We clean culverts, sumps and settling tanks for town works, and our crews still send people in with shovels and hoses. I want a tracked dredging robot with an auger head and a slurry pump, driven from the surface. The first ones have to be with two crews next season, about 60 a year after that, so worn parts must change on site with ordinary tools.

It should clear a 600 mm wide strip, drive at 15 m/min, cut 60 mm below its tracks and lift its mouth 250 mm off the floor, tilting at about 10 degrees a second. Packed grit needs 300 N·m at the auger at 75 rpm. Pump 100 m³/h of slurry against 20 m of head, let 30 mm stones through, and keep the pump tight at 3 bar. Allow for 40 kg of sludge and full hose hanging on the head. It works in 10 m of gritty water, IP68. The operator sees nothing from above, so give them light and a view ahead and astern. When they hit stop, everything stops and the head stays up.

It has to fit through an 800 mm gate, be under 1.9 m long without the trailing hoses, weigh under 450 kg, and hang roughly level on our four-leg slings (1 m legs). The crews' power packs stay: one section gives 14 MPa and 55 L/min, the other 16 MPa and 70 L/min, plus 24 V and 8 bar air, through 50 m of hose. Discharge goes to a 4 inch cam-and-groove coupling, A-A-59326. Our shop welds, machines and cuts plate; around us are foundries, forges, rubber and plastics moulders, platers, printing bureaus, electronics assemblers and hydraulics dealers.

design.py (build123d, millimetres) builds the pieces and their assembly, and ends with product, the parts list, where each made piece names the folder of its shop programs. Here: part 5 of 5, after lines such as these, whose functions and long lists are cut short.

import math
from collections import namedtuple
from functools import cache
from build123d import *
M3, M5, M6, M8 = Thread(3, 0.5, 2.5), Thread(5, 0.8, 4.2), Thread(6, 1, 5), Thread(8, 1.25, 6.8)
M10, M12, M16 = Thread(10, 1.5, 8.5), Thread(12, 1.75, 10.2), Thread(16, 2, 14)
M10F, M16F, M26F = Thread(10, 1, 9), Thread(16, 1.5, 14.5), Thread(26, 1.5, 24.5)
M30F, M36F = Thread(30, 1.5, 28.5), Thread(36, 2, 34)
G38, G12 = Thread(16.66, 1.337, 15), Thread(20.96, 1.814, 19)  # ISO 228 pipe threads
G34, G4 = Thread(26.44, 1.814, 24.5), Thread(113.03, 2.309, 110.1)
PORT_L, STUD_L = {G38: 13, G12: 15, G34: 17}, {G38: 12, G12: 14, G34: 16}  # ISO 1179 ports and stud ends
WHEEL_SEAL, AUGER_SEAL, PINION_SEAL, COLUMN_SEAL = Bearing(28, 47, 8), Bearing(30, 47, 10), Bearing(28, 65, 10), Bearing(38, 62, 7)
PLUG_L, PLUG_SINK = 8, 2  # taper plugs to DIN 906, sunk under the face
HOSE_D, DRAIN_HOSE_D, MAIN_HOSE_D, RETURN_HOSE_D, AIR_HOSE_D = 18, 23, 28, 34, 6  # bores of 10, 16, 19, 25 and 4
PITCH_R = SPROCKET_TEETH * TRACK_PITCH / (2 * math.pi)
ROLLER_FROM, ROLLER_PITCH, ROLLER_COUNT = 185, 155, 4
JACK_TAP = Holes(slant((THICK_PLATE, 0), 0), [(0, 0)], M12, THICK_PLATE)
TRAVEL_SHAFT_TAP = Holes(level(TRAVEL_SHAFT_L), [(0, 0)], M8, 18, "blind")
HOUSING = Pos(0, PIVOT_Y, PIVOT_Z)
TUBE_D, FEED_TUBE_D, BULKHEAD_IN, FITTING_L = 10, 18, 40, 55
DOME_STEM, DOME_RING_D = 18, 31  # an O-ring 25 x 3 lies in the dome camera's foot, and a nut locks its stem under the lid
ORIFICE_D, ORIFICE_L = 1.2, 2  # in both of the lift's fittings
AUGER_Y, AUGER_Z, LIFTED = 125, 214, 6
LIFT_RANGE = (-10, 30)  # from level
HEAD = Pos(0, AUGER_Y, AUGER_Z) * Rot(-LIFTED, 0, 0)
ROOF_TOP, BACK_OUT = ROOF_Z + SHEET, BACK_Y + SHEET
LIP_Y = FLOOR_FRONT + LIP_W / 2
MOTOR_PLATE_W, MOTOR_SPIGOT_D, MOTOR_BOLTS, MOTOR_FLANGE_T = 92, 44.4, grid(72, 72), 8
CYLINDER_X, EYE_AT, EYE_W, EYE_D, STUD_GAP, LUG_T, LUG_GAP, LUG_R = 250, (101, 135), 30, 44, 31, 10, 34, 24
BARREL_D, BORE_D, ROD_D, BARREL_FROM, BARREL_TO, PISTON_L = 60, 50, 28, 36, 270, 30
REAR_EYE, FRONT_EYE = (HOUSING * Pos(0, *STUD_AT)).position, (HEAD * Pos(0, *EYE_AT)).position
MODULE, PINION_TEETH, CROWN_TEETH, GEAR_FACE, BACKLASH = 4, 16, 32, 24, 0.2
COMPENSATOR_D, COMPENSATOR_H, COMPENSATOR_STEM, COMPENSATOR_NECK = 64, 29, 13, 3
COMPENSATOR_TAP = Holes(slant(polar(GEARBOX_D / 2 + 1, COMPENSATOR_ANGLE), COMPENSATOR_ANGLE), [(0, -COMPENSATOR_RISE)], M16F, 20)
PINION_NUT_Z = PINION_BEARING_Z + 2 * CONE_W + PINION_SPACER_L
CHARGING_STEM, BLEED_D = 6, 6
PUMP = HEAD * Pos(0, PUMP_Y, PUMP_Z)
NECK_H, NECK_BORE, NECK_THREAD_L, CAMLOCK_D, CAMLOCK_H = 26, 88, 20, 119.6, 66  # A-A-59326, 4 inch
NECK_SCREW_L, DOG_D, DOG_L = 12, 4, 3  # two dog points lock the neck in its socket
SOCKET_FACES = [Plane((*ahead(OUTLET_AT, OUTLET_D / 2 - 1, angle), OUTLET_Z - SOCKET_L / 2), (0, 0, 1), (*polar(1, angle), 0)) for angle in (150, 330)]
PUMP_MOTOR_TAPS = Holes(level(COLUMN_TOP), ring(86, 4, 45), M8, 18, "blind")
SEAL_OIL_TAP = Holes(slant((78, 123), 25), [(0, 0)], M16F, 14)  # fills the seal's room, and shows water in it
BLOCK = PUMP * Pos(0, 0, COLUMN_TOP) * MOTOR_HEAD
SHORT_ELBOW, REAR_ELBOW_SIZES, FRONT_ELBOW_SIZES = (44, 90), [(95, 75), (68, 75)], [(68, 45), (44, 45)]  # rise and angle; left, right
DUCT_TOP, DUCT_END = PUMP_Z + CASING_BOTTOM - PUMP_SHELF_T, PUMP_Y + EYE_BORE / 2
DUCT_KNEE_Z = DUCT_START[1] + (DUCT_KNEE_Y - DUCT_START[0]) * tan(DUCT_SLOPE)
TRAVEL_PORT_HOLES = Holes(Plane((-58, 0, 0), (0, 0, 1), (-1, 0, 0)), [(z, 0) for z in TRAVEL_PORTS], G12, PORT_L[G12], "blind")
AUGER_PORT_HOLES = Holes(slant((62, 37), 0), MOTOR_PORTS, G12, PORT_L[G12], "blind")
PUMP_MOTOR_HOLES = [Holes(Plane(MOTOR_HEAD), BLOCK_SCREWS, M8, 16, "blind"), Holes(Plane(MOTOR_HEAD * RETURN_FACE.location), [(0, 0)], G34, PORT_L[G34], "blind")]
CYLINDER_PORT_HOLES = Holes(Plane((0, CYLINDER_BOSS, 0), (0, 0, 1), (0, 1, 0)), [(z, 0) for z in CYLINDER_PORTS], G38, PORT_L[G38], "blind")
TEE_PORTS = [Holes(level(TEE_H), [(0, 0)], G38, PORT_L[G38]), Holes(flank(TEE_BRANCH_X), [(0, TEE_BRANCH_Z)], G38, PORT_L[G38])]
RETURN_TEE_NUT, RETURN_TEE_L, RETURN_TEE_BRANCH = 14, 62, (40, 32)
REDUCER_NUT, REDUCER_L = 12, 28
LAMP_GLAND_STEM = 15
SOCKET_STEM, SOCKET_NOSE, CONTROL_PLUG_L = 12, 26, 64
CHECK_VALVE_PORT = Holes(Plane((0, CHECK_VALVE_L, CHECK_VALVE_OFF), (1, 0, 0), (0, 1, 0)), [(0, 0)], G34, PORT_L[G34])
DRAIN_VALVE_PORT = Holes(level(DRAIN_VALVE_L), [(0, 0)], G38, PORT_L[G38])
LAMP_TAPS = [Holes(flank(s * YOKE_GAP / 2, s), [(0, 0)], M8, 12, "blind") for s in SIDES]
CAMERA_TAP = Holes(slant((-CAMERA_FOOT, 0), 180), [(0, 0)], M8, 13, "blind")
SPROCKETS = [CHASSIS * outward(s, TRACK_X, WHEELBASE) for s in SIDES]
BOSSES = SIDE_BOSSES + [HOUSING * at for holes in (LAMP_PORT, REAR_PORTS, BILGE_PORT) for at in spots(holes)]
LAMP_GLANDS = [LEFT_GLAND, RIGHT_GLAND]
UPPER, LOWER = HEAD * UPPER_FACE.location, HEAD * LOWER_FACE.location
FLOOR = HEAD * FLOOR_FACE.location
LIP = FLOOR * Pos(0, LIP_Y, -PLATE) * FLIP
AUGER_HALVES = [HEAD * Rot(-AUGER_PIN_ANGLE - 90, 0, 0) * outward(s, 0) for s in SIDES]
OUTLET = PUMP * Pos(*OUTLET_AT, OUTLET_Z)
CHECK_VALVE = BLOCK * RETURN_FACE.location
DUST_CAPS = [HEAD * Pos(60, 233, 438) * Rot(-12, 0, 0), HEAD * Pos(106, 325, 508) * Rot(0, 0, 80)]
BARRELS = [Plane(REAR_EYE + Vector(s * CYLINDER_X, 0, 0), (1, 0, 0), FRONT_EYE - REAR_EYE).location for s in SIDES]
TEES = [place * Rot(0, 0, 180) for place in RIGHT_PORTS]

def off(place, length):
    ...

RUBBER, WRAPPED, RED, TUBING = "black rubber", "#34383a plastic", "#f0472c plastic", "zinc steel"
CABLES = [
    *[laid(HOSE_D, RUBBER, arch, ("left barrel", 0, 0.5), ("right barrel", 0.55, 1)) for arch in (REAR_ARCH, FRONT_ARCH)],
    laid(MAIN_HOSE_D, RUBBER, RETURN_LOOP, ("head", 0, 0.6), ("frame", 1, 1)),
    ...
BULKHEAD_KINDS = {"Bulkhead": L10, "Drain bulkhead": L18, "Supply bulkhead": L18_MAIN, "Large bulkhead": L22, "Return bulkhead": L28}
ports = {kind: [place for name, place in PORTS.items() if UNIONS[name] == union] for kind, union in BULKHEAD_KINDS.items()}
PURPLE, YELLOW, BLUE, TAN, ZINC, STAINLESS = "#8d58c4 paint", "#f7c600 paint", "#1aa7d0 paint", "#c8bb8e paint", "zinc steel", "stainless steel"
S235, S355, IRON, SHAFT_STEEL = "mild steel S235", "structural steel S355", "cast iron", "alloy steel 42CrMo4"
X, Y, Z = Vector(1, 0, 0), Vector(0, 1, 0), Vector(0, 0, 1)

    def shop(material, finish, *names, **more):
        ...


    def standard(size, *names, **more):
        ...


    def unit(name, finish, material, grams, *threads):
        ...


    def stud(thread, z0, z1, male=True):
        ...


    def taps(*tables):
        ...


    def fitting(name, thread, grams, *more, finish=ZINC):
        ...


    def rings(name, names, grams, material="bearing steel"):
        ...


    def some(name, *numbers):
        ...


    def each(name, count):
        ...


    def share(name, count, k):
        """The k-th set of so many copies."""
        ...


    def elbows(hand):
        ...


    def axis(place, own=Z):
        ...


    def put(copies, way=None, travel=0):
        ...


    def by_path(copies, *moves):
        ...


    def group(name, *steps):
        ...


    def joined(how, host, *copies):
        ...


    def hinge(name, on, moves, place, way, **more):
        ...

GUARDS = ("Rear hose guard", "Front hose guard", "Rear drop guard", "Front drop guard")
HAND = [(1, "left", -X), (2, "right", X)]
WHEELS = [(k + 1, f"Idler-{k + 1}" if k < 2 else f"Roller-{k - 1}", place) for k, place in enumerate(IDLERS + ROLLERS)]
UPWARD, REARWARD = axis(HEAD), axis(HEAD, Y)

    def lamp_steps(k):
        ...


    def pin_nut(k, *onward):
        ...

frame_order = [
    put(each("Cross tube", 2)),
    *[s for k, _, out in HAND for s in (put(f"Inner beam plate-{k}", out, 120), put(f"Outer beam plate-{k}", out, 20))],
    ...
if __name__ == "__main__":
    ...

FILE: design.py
    valve_order = [
        group("valve block", put("Manifold-1"), put(some("Gallery plug", 1, 2), -Y, 15), put(some("Gallery plug", 3, 4), Y, 15),
              *[put(some("Manifold fitting", *range(k, 7, 2)) + some("Restrictor fitting", k) + some("Gallery fitting", k), out, 20) for k, _, out in HAND],
              put(["Pilot check valve-1", "Cross relief valve-1", *each("Counterbalance valve", 2)], Z, 20), put(each("Solenoid valve", 4), Z, 60),
              put(each("Stack screw", 16), Z, 110)),
        put("@valve block", Z, 330), put(each("Manifold screw", 4), Z, 330), put(["Return tee-1", "Drain reducer-1"], -Y, 20), put("Leak probe-1", Z, 330),
        group("tray", put("Board tray-1"), put(each("Standoff", 8), -Z, 15), put("Valve board-1", Z, 10), put(each("Board screw", 8), Z, 12)),
        put("@tray", Z, 80), put(each("Tray screw", 4), Z, 80),
        *[put(f"Port seal-{k}", axis(BOSSES[k - 1]), 10) for k in (1, 2, 3, 6)], by_path(some("Port seal", 4, 5), Y * 25, Z * 120),
        *[put(f"Lamp gland-{k}", axis(place), 20) for k, place in enumerate(LAMP_GLANDS, 1)], by_path(["Control socket-1", "Air regulator-1"], Y * 35, Z * 140),
        by_path("Control plug-1", Y * 20, Z * 100), put("Housing plug-1", X, 15), put("Housing plug-2", -Z, 15),
        put("Tether grommet-1", Y, 25), put(each("Grommet bolt", 4), Y, 40), put(each("Grommet nut", 4), -Y, 20),
        put("Lid gasket-1", Z, 10), group("lid", put("Lid-1"), put("Rear camera O-ring-1", Z, 10), put("Rear camera-1", Z, 25), put("Rear camera nut-1", -Z, 20)), put("@lid", Z, 30), put(each("Lid bolt", 14), Z, 30),
    ]
    gearbox_order = group(
        "gearbox", put("Gearbox housing-1"),
        group("cross shaft", put("Cross shaft-1"), put("Crown key-1", axis(AUGER_HALVES[1], X), 10), put("Crown wheel-1", -X, 180),
              *[put(f"Cross bearing cone-{k}", out, 130) for k, _, out in HAND]),  # a tapered bearing comes apart: its cup is pressed into the cover on the bench
        put("@cross shaft", -X, 220),
        *[s for k, name, out in HAND for s in (
            group(f"{name} cover", put(f"Gearbox cover-{k}"), put(f"Auger seal-{k}", -out, 35), put(f"Shim-{k}", -out, 25), put(f"Cross bearing cup-{k}", -out, 25),
                  put(f"Cover O-ring-{k}", -out, 12)),
            put(f"@{name} cover", out, 130), put(share("Cover screw", 6, k), out, 40),
            group(f"{name} auger", put(f"Auger tube-{k}"), put(f"{name.title()} flight-1", out, 180)),
            put(f"@{name} auger", out, 90), put(f"Spring pin-{2 * k - 1}", axis(AUGER_HALVES[0], X), 110),
            put(f"Pin bolt-{k}", axis(AUGER_HALVES[0], X), 110), put(f"Pin nut-{k}", -axis(AUGER_HALVES[0], X), 15))],
        put("Oil plug-1", -UPWARD, 15), put("Oil compensator-1", axis(HEAD * COMPENSATOR_TAP.face.location), 15), put("Charging valve-1", X, 10),
        put("Filler O-ring-1", -REARWARD, 10), put("Filler cover-1", -REARWARD, 20), put(each("Filler screw", 4), -REARWARD, 25))
    pump_order = group(
        "pump", put("Pump casing-1"), put("Outlet neck-1", UPWARD, 30),
        *[put(f"Neck screw-{k}", axis(PUMP * face.location), 20) for k, face in enumerate(SOCKET_FACES, 1)], put("Wear plate-1", UPWARD, 120), put(each("Wear plate screw", 2), UPWARD, 130),
        group("column", put("Pump column-1"),
              group("pump shaft", put("Pump shaft-1"), put(["Pump bearing inner ring-1", "Pump bearing outer ring-1"], UPWARD, 140)), put("@pump shaft", -UPWARD, 200),
              put(["Pump bearing inner ring-2", "Pump bearing outer ring-2"], UPWARD, 115), put("Pump shaft nut-1", UPWARD, 100), by_path("Key-2", X * 6, UPWARD * 90),
              put("Column seal-1", -UPWARD, 100),
              group("seal", put("Seal housing-1"), put("Seal seat-1", -UPWARD, 50), put("Seal housing O-ring-1", UPWARD, 40)), put("@seal", -UPWARD, 100),
              put(each("Seal housing screw", 4), -UPWARD, 30), put("Column O-ring-1", -UPWARD, 25), put("Seal head-1", -UPWARD, 65), put("Impeller shim-1", -UPWARD, 35),
              by_path("Key-1", X * 6, -UPWARD * 40), put("Impeller-1", -UPWARD, 70), put("End washer-3", -UPWARD, 60), put("End screw-3", -UPWARD, 70)),
        put("@column", UPWARD, 120), put(each("Column bolt", 4), UPWARD, 60), put("Outlet adapter-1", UPWARD, 25),
        put("Oil plug-2", REARWARD, 15), put("Oil plug-3", axis(PUMP * SEAL_OIL_TAP.face.location), 15), put("Motor O-ring-1", UPWARD, 10),
        group("pump motor", put(["Pump motor-1", "Pump motor shaft-1"]), put("Drive sleeve-1", -UPWARD, 50), put("Set screw-1", -X, 15)), put("@pump motor", UPWARD, 95),
        *[by_path(f"Pump motor bolt-{k}", UPWARD * 26, axis(PUMP, Vector(*at))) for k, at in enumerate(PUMP_MOTOR_TAPS.points, 1)],
        group("block", put("Coupling block-1"), put(["Feed O-ring-1", "Drain O-ring-1"], -axis(BLOCK), 10), put("Rating plate-1", -axis(BLOCK, Y), 10)),
        put("@block", axis(BLOCK), 15), put(each("Block screw", 4), axis(BLOCK), 80), put("Gauge plug-1", axis(BLOCK, X), 15),
        put(["Quick coupling-1", "Drain valve-1"], axis(BLOCK), 20), put("Return check valve-1", axis(CHECK_VALVE), 20), put(["Short elbow-3", "Return elbow-1"], axis(BLOCK), 20))
    head_order = group(
        "head", put("Hood shell-1"), put("Hood floor-1", axis(LIP), 20), put("Pedestal-1", UPWARD, 20), put("Pedestal top-1", UPWARD, 20), put("Guard loop-1", UPWARD, 20),
        put("Pedestal weld-1", -REARWARD, 20),
        group("duct", put("Duct floor-1"), *[put(f"Duct side-{k}", out, 20) for k, _, out in HAND], put("Pump shelf-1", UPWARD, 20)), put("@duct", REARWARD - UPWARD, 130),
        put("Floor weld-1", -axis(FLOOR, Y), 20),
        put(each("Lift arm", 2) + each("Hood lug", 4), REARWARD, 40), *[put(f"Hood side-{k}", out, 20) for k, _, out in HAND],
        put(["Top rail-1", *each("Side tab", 4), *each("Foot tab", 6)], -REARWARD, 40),
        *[put(f"Arm bush-{k}", -out, 25) for k, _, out in HAND], put("Scraper lip-1", axis(LIP), 50), put(each("Lip screw", 5), axis(LIP), 25),
        gearbox_order, by_path("@gearbox", -UPWARD * 2, -REARWARD * 240),
        group("gland", put("Pinion gland-1"), put(["Pinion bearing cone-1", "Pinion bearing cup-1"], -UPWARD, 25), put("Pinion shim-1", -UPWARD, 10), put("Bevel pinion-1", -UPWARD, 140),
              put("Pinion spacer-1", UPWARD, 120), put(["Pinion bearing cone-2", "Pinion bearing cup-2"], UPWARD, 90), put("Pinion nut-1", UPWARD, 70), put("Pinion seal-1", UPWARD, 60),
              put("Gland O-ring-1", -UPWARD, 80)),
        put("@gland", UPWARD, 350), put(each("Gearbox screw", 4), UPWARD, 130), put("Bleed plug-1", X, 35), put("Gear coupling-1", UPWARD, 100),
        *[s for k, name, out in HAND for s in (
            put(f"Auger stub-{k}", out, 80), put(f"Spring pin-{2 * k}", axis(AUGER_HALVES[0], X), 62),
            group(f"{name} end", put(f"End housing-{k}"), put(f"End bush-{k}", -out, 45), put(f"Grease nipple-{k}", out, 12)),
            put(f"@{name} end", out, 45), put(share("End housing bolt", 4, k), out, 40))],
        put("Motor plate-1", UPWARD, 15), put(["Auger motor-1", "Auger motor shaft-1"], UPWARD, 55),
        *[by_path(f"Auger motor bolt-{k}", UPWARD * 26, X * 2 * at[0]) for k, at in enumerate(MOTOR_BOLTS, 1)], put(each("Auger fitting", 2), REARWARD, 20),
        pump_order, put("@pump", UPWARD, 40), put(each("Pump foot bolt", 4), -UPWARD, 35),
        put("Grille-1", -REARWARD, 50),
        *[put(some(name, *numbers), axis(face), 25) for face, numbers in ((UPPER, range(1, 8)), (LOWER, range(8, 16))) for name in ("Grille washer", "Grille bolt")])
    lift_order = [
        *[s for k, _, out in HAND for s in (put([f"Cylinder barrel-{k}", f"Cylinder rod-{k}"], out, 70), *pin_nut(k + 2))],
        head_order, put("@head", -Y, 480),
        *[s for k, _, out in HAND for s in (put(f"Arm pin-{k}", out, 80), *pin_nut(k, -Y * 70, Z * 400), put(f"Lug pin-{k}", out, 90), *pin_nut(k + 4))],
        put(each("Tee", 2), axis(TEES[0]), 20), put(elbows("Left") + elbows("Right"), axis(TEES[0]), 20), put(some("Short elbow", 1, 2), -X, 20),
    ]
    lamp_order = [
        *lamp_steps(1), *lamp_steps(2),
        group("camera", put("Camera post-1"), put([f"Camera {part}-1" for part in ("body", "lights", "lens", "glass")], Z, 15), put("Camera bolt-1", -Z, 25)),
        put("@camera", -X, 110), by_path(each("Camera post screw", 2), Z * 17, -X * 80), put(each("Dust cap", 2), X, 60),
        group("mast", put("Camera mast-1"), put("Stern camera-1", Z, 20)), put("@mast", Z, 20), put("Mast bolt-1", -Z, 25),
        {"put": [f"{name}-1" for name in (*GUARDS, "Loop guard")], "in_place": "wound"},
    ]

    head_copies = [
        *[f"{name}-1" for name in (
            "Hood shell", "Hood floor", "Top rail", "Grille", "Scraper lip", "Pedestal", "Pedestal top", "Guard loop", "Duct floor", "Pump shelf", "Gearbox housing",
            "Pinion gland", "Gland O-ring", "Pinion seal", "Filler cover", "Motor plate", "Auger motor", "Pump casing", "Wear plate", "Outlet neck", "Outlet adapter",
            "Pump column", "Column O-ring", "Seal housing", "Seal housing O-ring", "Seal seat", "Pump motor", "Coupling block", "Gauge plug", "Quick coupling",
            "Drain valve", "Return check valve", "Loop guard", "Filler O-ring", "Motor O-ring", "Feed O-ring", "Drain O-ring", "Return elbow",
            "Floor weld", "Pedestal weld", "Oil compensator", "Charging valve", "Bleed plug", "Column seal", "Rating plate")],
        *[copy for name in ("Hood side", "Duct side", "Lift arm", "Arm bush", "Lug pin", "End housing", "End bush", "Grease nipple", "Gearbox cover", "Cover O-ring", "Auger seal",
                            "Cross bearing cup", "Pinion bearing cup", "Auger fitting", "Wear plate screw", "Pump bearing outer ring", "Shim", "Neck screw") for copy in each(name, 2)],
        *[copy for name in ("Side tab", "Hood lug", "Filler screw", "Auger motor bolt", "Pump foot bolt", "Column bolt", "Seal housing screw",
                            "Pump motor bolt", "Block screw", "Gearbox screw") for copy in each(name, 4)],
        *each("Oil plug", 3), *each("Foot tab", 6), *each("Grille washer", 15), *each("Grille bolt", 15), *each("Lip screw", 5), *each("End housing bolt", 8), *each("Cover screw", 12),
        *some("Washer M16", 5, 6), *some("Lock nut", 5, 6), "Short elbow-3"]
    BEVEL_SET, MECHANICAL_SEAL = "bevel reducer gear set, module 4, 16:32, face 24, case-hardened", "mechanical seal 35 mm, silicon carbide, NBR"
    TRAVEL_MOTOR = "hydraulic orbital motor 315 cm3, SAE A four-bolt flange, 32 mm shaft, high-pressure shaft seal, 16 MPa"
    AUGER_DRIVE = "hydraulic orbital motor 160 cm3, square flange, 25 mm shaft, high-pressure shaft seal, 16 MPa"
    CONNECTOR = "underwater connector, 8 ways, 10 A a contact, keyed, with locking sleeve, M16 stem"
    PUMP_DRIVE, CYLINDER = "hydraulic piston motor 30 cm3, 25 mm shaft, 25 MPa", "double-acting hydraulic cylinder 50/28 x 95, 16 MPa, with a hose-burst valve in the rod-side port, 5 L/min"
    LAMP, FRONT_CAMERA = "underwater LED lamp 24 V 18 W, IP68", "underwater camera 24 V 5 W with ring light, IP68"
    TRACK_RUN = lambda mm: math.degrees(mm / PITCH_R)

    product = {
        "name": "Tracked dredging robot",
        "yearly": 60,
        "pieces": {
            **shop(S355, PURPLE, "Inner beam plate", "Outer beam plate", "Cross tube", "Bearer", "Fork arm", "Fork bridge", "Housing side", "Pivot post", "Post spacer",
                   "Cylinder stud", "Lift arm", "Hood lug", "Lifting lug", "Auger tube", "Lid", "Tether eye", "Hood shell", "Grille", "Left flight", "Right flight"),
            **shop(S235, PURPLE, "Housing shell", "Housing flange", "Manifold rail", "Left lamp shelf", "Right lamp shelf", "Lamp yoke", "Camera post",
                   "Hood floor", "Hood side", "Top rail", "Foot tab", "Pedestal", "Pedestal top", "Motor plate", "Duct floor", "Duct side", "Pump shelf",
                   "Port boss", "End housing", "Gearbox cover", "Filler cover"),
            **{name: shop(S235, PURPLE, "Tab")["Tab"] for name in ("Side tab", "Tray tab")},
            **shop("steel C45", PURPLE, "Idler", "Roller", "Sprocket hub"),
            **shop("wear steel 450 HB", PURPLE, "Sprocket", "Scraper lip"),
            **shop("wear steel 450 HB", "blackened steel", "Wear plate"),
            **shop("steel C45", ZINC, "Axle", "Roller spacer", "Pinion gland", "Pinion spacer", "Camera mast"),
            **shop("steel C45", ZINC, "Idler spacer", folder="roller_spacer"),
            **shop(SHAFT_STEEL, PURPLE, "Arm pin", "Lug pin"),
            **shop(SHAFT_STEEL, ZINC, "Cross shaft", "Drive sleeve"),
            **shop("stainless steel 316", STAINLESS, "Auger stub", "Pump shaft", "Seal housing", "End washer"),
            **shop("stainless steel 304", STAINLESS, "Guard loop"),
            **shop("phosphor bronze", "bronze", "Arm bush", "End bush"),
            **shop(IRON, PURPLE, "Gearbox housing"),
            **shop(IRON, YELLOW, "Pump column"),
            **shop("ductile iron", YELLOW, "Pump casing"),
            **shop(SHAFT_STEEL, "blackened steel", "Impeller"),  # cast, and hardened through to 48 HRC; a wearing part, like the wear plate
            **shop(S355, YELLOW, "Outlet neck", threads=stud(G4, NECK_H, NECK_H - NECK_THREAD_L, False)),
            **shop(S355, PURPLE, "Jack plate", threads=taps(JACK_TAP)),
            **shop("steel C45", TAN, "Coupling block"),
            **shop("aluminium 6061-T6", "aluminium", "Manifold"),
            **shop("galvanised steel DX51D", ZINC, "Board tray"),
            **shop("FR4", "green", "Valve board"),
            **standard("ISO4017 M8x12", "Yoke bolt", "Lamp bolt"),
            **standard("ISO4017 M6x70", "Pin bolt", finish="#d8c48a paint"),
            **standard("ISO4017 M8x16", "End housing bolt", finish=PURPLE),
            **standard("ISO4017 M8x20", "Grille bolt", finish=PURPLE),
            **standard("ISO4017 M8x16", "Camera bolt"),
            **standard("ISO4017 M8x20", "Lid bolt", "Mast bolt"),
            **standard("ISO4017 M8x25", "Auger motor bolt", "Pump motor bolt", finish="#d8c48a paint"),
            **standard("ISO4017 M8x30", "Grommet bolt"),
            **standard("ISO4017 M10x25", "Pump foot bolt"),
            **standard("ISO4017 M10x50", "Column bolt", finish=YELLOW),
            **standard("ISO4017 M12x25", "Roller bolt"),
            **standard("ISO4017 M12x30", "Travel motor bolt"),
            **standard("ISO4017 M12x80", "Jack bolt"),
            **standard("ISO4762 M3x6", "Board screw"),
            **standard("ISO4762 M5x70", "Stack screw"),
            **standard("ISO4762 M6x16", "Filler screw", finish=PURPLE),
            **standard("ISO4762 M6x20", "Cover screw", finish=PURPLE),
            **standard("ISO4762 M6x20", "Seal housing screw", finish=STAINLESS),
            **standard("ISO4762 M8x10", "Tray screw"),
            **standard("ISO4762 M8x16", "Camera post screw", finish=ZINC),
            **standard("ISO4762 M8x35", "Gearbox screw", finish=ZINC),
            **standard("ISO4762 M8x30", "Sprocket screw", finish=ZINC),
            **standard("ISO4762 M8x60", "Block screw", finish=ZINC),
            **standard("ISO4762 M8x90", "Manifold screw"),
            **standard("ISO10642 M8x16", "Lip screw", finish=ZINC),
            **standard("ISO10642 M8x20", "Wear plate screw", "End screw", finish=STAINLESS),
            **standard("ISO4026 M6x8", "Set screw", finish=STAINLESS),
            **standard("ISO4032 M12", "Jack nut"),
            **standard("ISO4035 M16x1.5", "Rear camera nut"),
            **standard("ISO7040 M16", "Lock nut", finish=PURPLE),
            **standard("ISO7040 M6", "Pin nut"),
            **standard("ISO7040 M8", "Grommet nut"),
            **standard("ISO7089 M8", "Grille washer", finish=PURPLE),
            **standard("ISO7089 M16", "Washer M16", finish=PURPLE),
            **standard("BEARING 6204", "Wheel bearing inner ring", "Wheel bearing outer ring"),
            **standard("STANDOFF M3x10", "Standoff"),
            **standard("ORING 129x3", "Cover O-ring", material="rubber NBR"),
            **standard("ORING 95x3", "Seal housing O-ring", material="rubber NBR"),
            **standard("ORING 20x1.5", "Spacer O-ring", material="rubber NBR"),
            **standard("ORING 67x3", "Gland O-ring", material="rubber NBR"),
            **standard("ORING 63x3", "Motor O-ring", material="rubber NBR"),
            **standard("ORING 25x3", "Rear camera O-ring", material="rubber NBR"),
            **standard("ORING 16x3", "Filler O-ring", "Feed O-ring", material="rubber NBR"),
            **standard("ORING 10x3", "Drain O-ring", material="rubber NBR"),
            **standard("ORING 189x3", "Column O-ring", material="rubber NBR"),
            **rings("tapered roller bearing 30206", ("Cross bearing cone", "Cross bearing cup"), (100, 130)),
            **rings("tapered roller bearing 30206", ("Pinion bearing cone", "Pinion bearing cup"), (100, 130)),
            **rings("angular-contact ball bearing 7206", ("Pump bearing inner ring", "Pump bearing outer ring"), (70, 130)),
            "Rubber track": unit("rubber track belt 130 x 72 x 32 with steel cores", "black rubber", "rubber", 14900),

            "Travel motor": unit(TRAVEL_MOTOR, BLUE, IRON, 9000, taps(TRAVEL_PORT_HOLES)),
            "Travel motor shaft": unit(TRAVEL_MOTOR, "steel", "steel", 900, taps(TRAVEL_SHAFT_TAP)),
            "Auger motor": unit(AUGER_DRIVE, BLUE, IRON, 6800, taps(AUGER_PORT_HOLES)),
            "Auger motor shaft": unit(AUGER_DRIVE, "steel", "steel", 450),
            "Pump motor": unit(PUMP_DRIVE, TAN, IRON, 5200, taps(*PUMP_MOTOR_HOLES)),
            "Pump motor shaft": unit(PUMP_DRIVE, "steel", "steel", 450),
            "Cylinder barrel": unit(CYLINDER, PURPLE, "steel", 3200, taps(CYLINDER_PORT_HOLES)),
            "Cylinder rod": unit(CYLINDER, "#a877d6 paint", "steel", 1600),
            "Bevel pinion": unit(BEVEL_SET, "steel", "steel", 1050, stud(M30F, PINION_NUT_Z + 8, PINION_NUT_Z - 2)),
            "Crown wheel": unit(BEVEL_SET, "steel", "steel", 1900),
            "Gear coupling": unit("curved-tooth gear coupling, all steel, 300 N m, bores 25 keyed and ISO 14 6 x 21 x 25", ZINC, "steel", 1500),
            "Oil compensator": unit("spring-loaded oil pressure compensator 50 mL, 0.3 bar, with relief valve, taper stem M16 x 1.5", STAINLESS, "stainless steel", 260, stud(M16F, -COMPENSATOR_NECK, -COMPENSATOR_STEM)),
            **{name: unit("lock nut KM6, M30 x 1.5", "steel", "steel", 40, stud(M30F, 0, 7, False)) for name in ("Pinion nut", "Pump shaft nut")},
            "Shim": unit("shim ring DIN 988, 50 x 62 x 0.5", "steel", "steel", 4),
            "Pinion shim": unit("shim ring DIN 988, 30 x 42 x 0.5", "steel", "steel", 3),
            "Impeller shim": unit("shim ring DIN 988, 25 x 35 x 0.5", STAINLESS, "stainless steel", 2),
            "Idler bolt": unit("hexagon flange bolt DIN 6921 M12 x 30, 10.9", ZINC, "steel", 46, stud(M12, 0, -30)),
            "Neck screw": unit("dog-point set screw ISO 4028 M6 x 12", STAINLESS, "stainless steel", 2, stud(M6, 0, DOG_L - NECK_SCREW_L)),
            "Oil plug": unit("taper plug DIN 906 M16 x 1.5", STAINLESS, "stainless steel", 10, stud(M16F, 0, -PLUG_L)),
            **{name: unit("taper plug DIN 906 M10 x 1", STAINLESS, "stainless steel", 4, stud(M10F, 0, -PLUG_L)) for name in ("Wheel plug", "Bleed plug")},
            "Charging valve": unit("button-head nipple DIN 3404 with ball check, taper M10 x 1", STAINLESS, "stainless steel", 14, stud(M10F, 0, -CHARGING_STEM)),
            "Wheel shim": unit("shim washer 13 x 28 x 2, from a set of 0.5 to 4", STAINLESS, "stainless steel", 8),
            "Key": unit("parallel key DIN 6885 A 8 x 7 x 28", "steel", "steel", 11),
            "Crown key": unit("parallel key DIN 6885 A 12 x 8 x 70", "steel", "steel", 51),
            "Spring pin": unit("spring pin ISO 8752 10 x 60", ZINC, "spring steel", 24),
            "Sprocket pin": unit("spring pin ISO 8752 10 x 32", ZINC, "spring steel", 13),
            **{name: unit(f"cassette seal for mud and water, {size.bore} x {size.outside} x {size.width}, 3 bar", "black rubber", "rubber NBR", grams)
               for name, size, grams in (("Wheel seal", WHEEL_SEAL, 25), ("Auger seal", AUGER_SEAL, 30), ("Pinion seal", PINION_SEAL, 70))},
            "Column seal": unit("shaft seal DIN 3760 A, 38 x 62 x 7", "black rubber", "rubber FKM", 22),
            "Lid gasket": unit("O-ring 530 x 4", "black rubber", "rubber NBR", 26),
            **{name: unit("MIG filler wire G3Si1, as the fillet weld that it is laid to", PURPLE, "mild steel", grams)
               for name, grams in (("Floor weld", 90), ("Pedestal weld", 29), ("Cheek weld", 26), ("Flange weld", 41), ("Stud weld", 31))},
            "Rating plate": unit("self-adhesive aluminium rating plate 34 x 26", "dark grey paint", "aluminium", 2),
            "Seal seat": unit(MECHANICAL_SEAL, "dark grey", "silicon carbide", 30),
            "Seal head": unit(MECHANICAL_SEAL, STAINLESS, "stainless steel", 120),
            "Grease nipple": unit("grease nipple DIN 71412 M6", PURPLE, "steel", 4, stud(M6, 0, -6)),
            "Outlet adapter": unit("cam-and-groove adapter type F, 4 inch, G4", "aluminium", "aluminium", 650, stud(G4, 0, -15)),
            "Solenoid valve": unit("4/3 proportional solenoid valve NG6, 30 L/min, A and B open to T in neutral, 24 V 30 W", "dark grey paint", "steel", 1950),
            "Pilot check valve": unit("twin pilot-operated check valve, NG6 sandwich", ZINC, "steel", 1000),
            "Cross relief valve": unit("cross-port relief valve 9.5 MPa, NG6 sandwich", ZINC, "steel", 1100),
            "Counterbalance valve": unit("twin counterbalance valve, NG6 sandwich", ZINC, "steel", 1100),
            **{name: unit(f"weld-in bulkhead union {union.tube} L with an end for {bore_d} mm hose", PURPLE, "mild steel", grams, thread)
               for (name, union), (bore_d, grams, thread) in zip(BULKHEAD_KINDS.items(), (
                   (10, 170, []), (16, 260, stud(M26F, REDUCER_NUT - BULKHEAD_IN, -BULKHEAD_IN)), (19, 290, []), (19, 350, []),
                   (25, 470, stud(M36F, RETURN_TEE_NUT - BULKHEAD_IN, -BULKHEAD_IN))))},
            "Drain reducer": unit("swivel reducer 18 L to 10 L", ZINC, "steel", 110, stud(M26F, -REDUCER_NUT, 0, False)),
            "Return tee": unit("swivel run tee 28 L, reduced to 22 L and 18 L", ZINC, "steel", 420, stud(M36F, -RETURN_TEE_NUT, 0, False)),
            "Control socket": unit(CONNECTOR, "brass", "brass", 80, stud(M16F, 0, -SOCKET_STEM)),
            "Control plug": unit(CONNECTOR, "black plastic", "acetal (POM)", 40),
            "Leak probe": unit("water leak probe 5 V, self-adhesive", "blue plastic", "ABS", 3),
            "Air regulator": unit("depth-compensating air regulator with relief valve, M16 stem", STAINLESS, "stainless steel", 350, stud(M16F, 0, -SOCKET_STEM)),
            "Tether grommet": unit("polyurethane bend restrictor, bore 74, 220 long, with a steel flange for four M8", "black plastic", "polyurethane and steel", 1000),
            "Manifold fitting": fitting("straight tube fitting 10 L, G3/8, with captive seal", G38, 90),
            "Restrictor fitting": fitting(f"straight tube fitting 10 L, G3/8, with captive seal and a {ORIFICE_D} mm orifice", G38, 90),
            **{name: fitting("straight hose fitting G1/2", G12, 140) for name in ("Travel fitting", "Auger fitting")},
            "Gallery fitting": fitting("straight tube fitting 18 L, G1/2, with captive seal", G12, 140),
            **{f"{hand} {end} elbow": fitting(f"{angle} degree hose elbow G3/8, drop {rise}", G38, 90 + rise)
               for end, sizes in (("rear", REAR_ELBOW_SIZES), ("front", FRONT_ELBOW_SIZES)) for hand, (rise, angle) in zip(("Left", "Right"), sizes)},
            "Short elbow": fitting("90 degree hose elbow G3/8", G38, 130),
            "Return elbow": fitting("90 degree hose elbow G3/4", G34, 310),
            **{name: {**unit(f"spiral hose guard {d} mm", WRAPPED, "HDPE", grams), "flexible": True}
               for names, d, grams in ((GUARDS, HOSE_D, 45), (["Loop guard"], MAIN_HOSE_D, 45)) for name in names},
            "Tee": fitting("run tee adapter G3/8", G38, 110, taps(*TEE_PORTS)),
            "Return check valve": fitting("in-line check valve G3/4 on a swivel elbow", G34, 650, taps(CHECK_VALVE_PORT)),
            "Drain valve": fitting("in-line check valve G3/8", G38, 130, taps(DRAIN_VALVE_PORT), finish="brass"),
            "Quick coupling": unit("quick coupling ISO 7241 A, G3/4", ZINC, "steel", 900, stud(G34, 0, -STUD_L[G34])),
            "Gallery plug": fitting("sealing plug G3/8 with captive seal, ISO 1179", G38, 25),
            "Gauge plug": fitting("gauge port cap G3/8", G38, 80),
            "Lamp gland": unit("cable gland M16 x 1.5 with long thread, IP68, for 5 to 10 mm", "black plastic", "polyamide", 10, stud(M16F, 0, -LAMP_GLAND_STEM)),
            "Port seal": unit("bonded seal M16, steel ring with NBR lip, 16.7 x 24 x 1.5", ZINC, "steel", 3),
            "Housing plug": unit("sealing plug DIN 908 M16 x 1.5", ZINC, "steel", 25, stud(M16F, 0, -STUD_L[G38])),
            "Dust cap": unit("tethered dust cap for a 3/4 inch coupling", "#f0472c plastic", "PVC", 30),
            "Lamp body": unit(LAMP, STAINLESS, "stainless steel", 1300, taps(*LAMP_TAPS)),
            "Lamp lenses": unit(LAMP, "white plastic", "PC", 30),
            "Lamp mask": unit(LAMP, "#55605f plastic", "PC", 30),
            "Lamp glass": unit(LAMP, "clear", "glass", 90),
            "Camera body": unit(FRONT_CAMERA, "#cdbf9c paint", "stainless steel", 900, taps(CAMERA_TAP)),
            "Camera lights": unit(FRONT_CAMERA, "white plastic", "PC", 5),
            "Camera lens": unit(FRONT_CAMERA, "black plastic", "PC", 20),
            "Camera glass": unit(FRONT_CAMERA, "clear", "glass", 35),
            "Rear camera": unit("underwater dome camera 24 V 3 W, IP68, M16 stem", STAINLESS, "stainless steel", 700, stud(M16F, 0, -DOME_STEM)),
            "Stern camera": unit("underwater camera 24 V 3 W, IP68, in a stirrup with M8 stud", "white paint", "stainless steel", 600, stud(M8, 0, -12)),
        },
        "bodies": {
            "frame": ["Housing shell-1"],  # with it the tracks, which run round, and the idlers' forks, lamps and camera, which are set and bolted
            "head": head_copies,
            "auger": ["Cross shaft-1", "Crown wheel-1", "Crown key-1", "Left flight-1", "Right flight-1", *each("Auger tube", 2), *each("Auger stub", 2), *each("Spring pin", 4),
                      *each("Pin bolt", 2), *each("Pin nut", 2), *each("Cross bearing cone", 2)],
            "pinion": ["Bevel pinion-1", "Pinion nut-1", "Pinion shim-1", "Pinion spacer-1", "Gear coupling-1", "Auger motor shaft-1", *each("Pinion bearing cone", 2)],
            "impeller": ["Impeller-1", "Pump shaft-1", "Pump shaft nut-1", "Seal head-1", *each("Key", 2), "Drive sleeve-1", "Set screw-1", "Pump motor shaft-1", "Impeller shim-1", "End washer-3", "End screw-3",
                         *each("Pump bearing inner ring", 2)],
            # the hose guards bend with their hoses; each is listed with the fitting that it grips
            "left barrel": ["Cylinder barrel-1", *elbows("Left"), "Rear hose guard-1", "Front hose guard-1"],
            "right barrel": ["Cylinder barrel-2", *elbows("Right"), *each("Tee", 2), *some("Short elbow", 1, 2), "Rear drop guard-1", "Front drop guard-1"],
            **{f"{name} rod": [f"Cylinder rod-{k}"] for k, name, _ in HAND},
            **{f"{name} sprocket": [f"Sprocket-{k}", f"Sprocket hub-{k}", f"Travel motor shaft-{k}", f"End washer-{k}", f"End screw-{k}", *share("Sprocket screw", 6, k), *share("Sprocket pin", 2, k)]
               for k, name, _ in HAND},
            **{name.lower(): [name, f"Wheel plug-{k}", *share("Wheel bearing outer ring", 2, k), *share("Wheel seal", 2, k)] for k, name, _ in WHEELS},
            **{name.lower(): [name] for name in each("Dust cap", 2)},
        },
        # screws, bolts and the two bearing nuts are also set with medium threadlocker, pipe threads with sealant
        "joins": [  # all welds are MIG; those of the valve housing run all round
            *[j for k, name, _ in HAND for j in (
                *[w for plate in (f"Inner beam plate-{k}", f"Outer beam plate-{k}") for w in joined("weld", plate, *each("Cross tube", 2), f"Jack plate-{k}")],
                *joined("weld", f"Bearer-{k}", *each("Cross tube", 2), "Housing shell-1"),
                *joined("weld", f"Fork bridge-{k}", *share("Fork arm", 2, k)),
                *joined("weld", f"Housing side-{k}", "Housing shell-1", "Housing flange-1", f"Cylinder stud-{k}", f"Post spacer-{k}", f"{name.title()} lamp shelf-1", f"Lifting lug-{k}",
                        "Tether eye-1", f"Port boss-{k}", f"Cheek weld-{k}", f"Stud weld-{k}", *share("Tray tab", 2, k)),
                *joined("weld", f"Pivot post-{k}", f"Cylinder stud-{k}", f"Post spacer-{k}", f"{name.title()} lamp shelf-1"),
                *joined("weld", f"Hood side-{k}", "Hood shell-1", "Hood floor-1", "Top rail-1", *some("Side tab", k, k + 2)),
                *joined("weld", f"Duct side-{k}", "Duct floor-1", "Pump shelf-1", "Hood shell-1"), *joined("weld", f"Lift arm-{k}", "Pump shelf-1"),
                *joined("weld", f"Auger tube-{k}", f"{name.title()} flight-1"),
                *joined("press", f"Auger tube-{k}", *share("Spring pin", 2, k)),
                *joined("press", f"Lift arm-{k}", f"Arm bush-{k}"), *joined("press", f"End housing-{k}", f"End bush-{k}"),
                *joined("press", f"Sprocket hub-{k}", *share("Sprocket pin", 2, k)),
                *joined("press", f"Gearbox cover-{k}", f"Auger seal-{k}", f"Cross bearing cup-{k}"))],
            *joined("weld", "Housing shell-1", "Housing flange-1", *each("Manifold rail", 2), *[copy for name, places in ports.items() for copy in each(name, len(places))]),
            *joined("weld", "Housing shell-1", "Flange weld-1", *some("Port boss", *range(3, len(BOSSES) + 1))),
            *[[f"{name}-1", elbow, "clamp"] for name, elbow in zip((*GUARDS, "Loop guard"), elbows("Left") + each("Short elbow", 2) + ["Return elbow-1"])],
            ["Leak probe-1", "Housing shell-1", "glue"], ["Rating plate-1", "Coupling block-1", "glue"],
            *joined("weld", "Hood shell-1", "Hood floor-1", "Top rail-1", "Pedestal-1", "Pump shelf-1", *each("Lift arm", 2), *each("Hood lug", 4)),
            *joined("weld", "Hood floor-1", "Floor weld-1", "Duct floor-1", *each("Foot tab", 6)),
            *joined("weld", "Pedestal top-1", "Pedestal-1", "Pedestal weld-1", "Guard loop-1"),
            *[j for k, name, _ in WHEELS for j in joined("press", name, *share("Wheel bearing outer ring", 2, k), *share("Wheel seal", 2, k))],
            *joined("press", "Cross shaft-1", *each("Cross bearing cone", 2)),
            *joined("press", "Pump shaft-1", *each("Pump bearing inner ring", 2)), *joined("press", "Pump column-1", "Column seal-1", *each("Pump bearing outer ring", 2)),
            *joined("press", "Pump shaft-1", "Seal head-1"), *joined("press", "Seal housing-1", "Seal seat-1"),  # each grips by its rubber cup
            *joined("press", "Pump casing-1", "Outlet neck-1"),  # also sealed with retaining compound; two dog points lock it
            *joined("press", "Pinion gland-1", "Pinion seal-1", *each("Pinion bearing cup", 2)),
            *joined("press", "Board tray-1", *each("Standoff", 8)),  # self-clinching
        ],
        "joints": [
            hinge("lift", "frame", "head", HOUSING, -X, range=[angle - LIFTED for angle in LIFT_RANGE]),
            hinge("auger", "head", "auger", HEAD, X),
            hinge("auger motor", "head", "pinion", HEAD, UPWARD),
            hinge("impeller", "head", "impeller", PUMP, UPWARD),
            *[j for (k, name, _), barrel, sprocket in zip(HAND, BARRELS, SPROCKETS) for j in (
                hinge(f"{name} track", "frame", f"{name} sprocket", sprocket, X),
                hinge(f"{name} cylinder", "frame", f"{name} barrel", barrel, X),
                {"name": f"{name} stroke", "type": "slide", "on": f"{name} barrel", "moves": f"{name} rod", "at": (barrel * Pos(0, 0, BARREL_TO)).position, "axis": axis(barrel)})],
            *[hinge(name.lower(), "frame", name.lower(), place, X) for _, name, place in WHEELS],
            *[hinge(name.lower(), "head", name.lower(), place, axis(place), slack=True) for name, place in zip(each("Dust cap", 2), DUST_CAPS)],  # they dangle on their straps
        ],
        "loops": [{"between": [f"{name} rod", "head"], "at": FRONT_EYE + out * CYLINDER_X, "axis": X} for _, name, out in HAND],
        "couples": [
            {"follows": "auger motor", "drive": "auger", "ratio": CROWN_TEETH / PINION_TEETH, "between": ["Bevel pinion-1", "Crown wheel-1"]},
            # the track runs round sprocket and idler; the rollers only ride on its lower run, at twice the sprocket's speed
            *[{"follows": wheel_name.lower(), "drive": f"{name} track", "between": [f"Sprocket-{k}", wheel_name], "belt": f"Rubber track-{k}"}
              for k, name, _ in HAND for wheel_name in (f"Idler-{k}", *share("Roller", ROLLER_COUNT, k))],
        ],
        "rolls": {"along": -Y, "wheels": []},  # no wheel touches the floor: it runs on its two tracks, and steers by their difference
        "drives": [
            *[{"joint": f"{name} track", "by": [f"Travel motor-{k}", f"Travel motor shaft-{k}"], "rated": 380, "peak": 480, "speed": 144, "brake": True} for k, name, _ in HAND],
            {"joint": "lift", "by": ["Cylinder barrel-1", "Cylinder rod-1"], "rated": 2500, "peak": 3400, "speed": 10, "brake": True},  # both cylinders, pulling
            {"joint": "auger", "by": ["Auger motor-1", "Auger motor shaft-1"], "rated": 300, "peak": 400, "speed": 450},
            {"joint": "impeller", "by": ["Pump motor-1", "Pump motor shaft-1"], "rated": 55, "peak": 70, "speed": 13200},
        ],
        "tools": [{"on": "Hood floor-1", "at": (FLOOR * Pos(0, LIP_Y)).position, "payload_kg": 40}],
        "digs": ["Scraper lip-1", "Hood floor-1", "Grille-1", *each("Hood side", 2)],
        "cables": CABLES,
        "order": frame_order + valve_order + lift_order + lamp_order,
        "show": [
            {"light": True, "seconds": 0.3},
            {"move": {"lift": -LIFTED + 0.5, "auger": 360, "impeller": 720}, "seconds": 1.2},
            {"move": {"roll": 400, "left track": TRACK_RUN(400), "right track": TRACK_RUN(400), "auger": 1440, "impeller": 3600}, "seconds": 2.4, "steady": True},
            {"move": {"lift": LIFT_RANGE[1] - LIFTED, "auger": 1800, "impeller": 4320}, "seconds": 1.4},
            {"move": {"roll": 0, "left track": 0, "right track": 0, "lift": 0}, "seconds": 1.6},
        ],
        "spec": {
            "grams": 395000,
            "volts": 24, "ip": 68,
            "flows": [{"of": "water", "bar": 3, "in": (HEAD * Pos(0, BACK_OUT + 20, (DUCT_KNEE_Z + DUCT_TOP) / 2)).position,
                       "out": off(OUTLET, NECK_H + CAMLOCK_H - 10).position, "bore": 30}],
            "loads": [{"joint": "auger", "newton_metres": 300}, {"joint": "impeller", "newton_metres": 55}, {"joint": "left track", "newton_metres": 380},
                      {"joint": "lift", "newton_metres": 1300},  # all that the head can put out: with more, the robot tips over its idlers
                      {"in": "Pump casing-1", "bar": 3}],
        },
    }
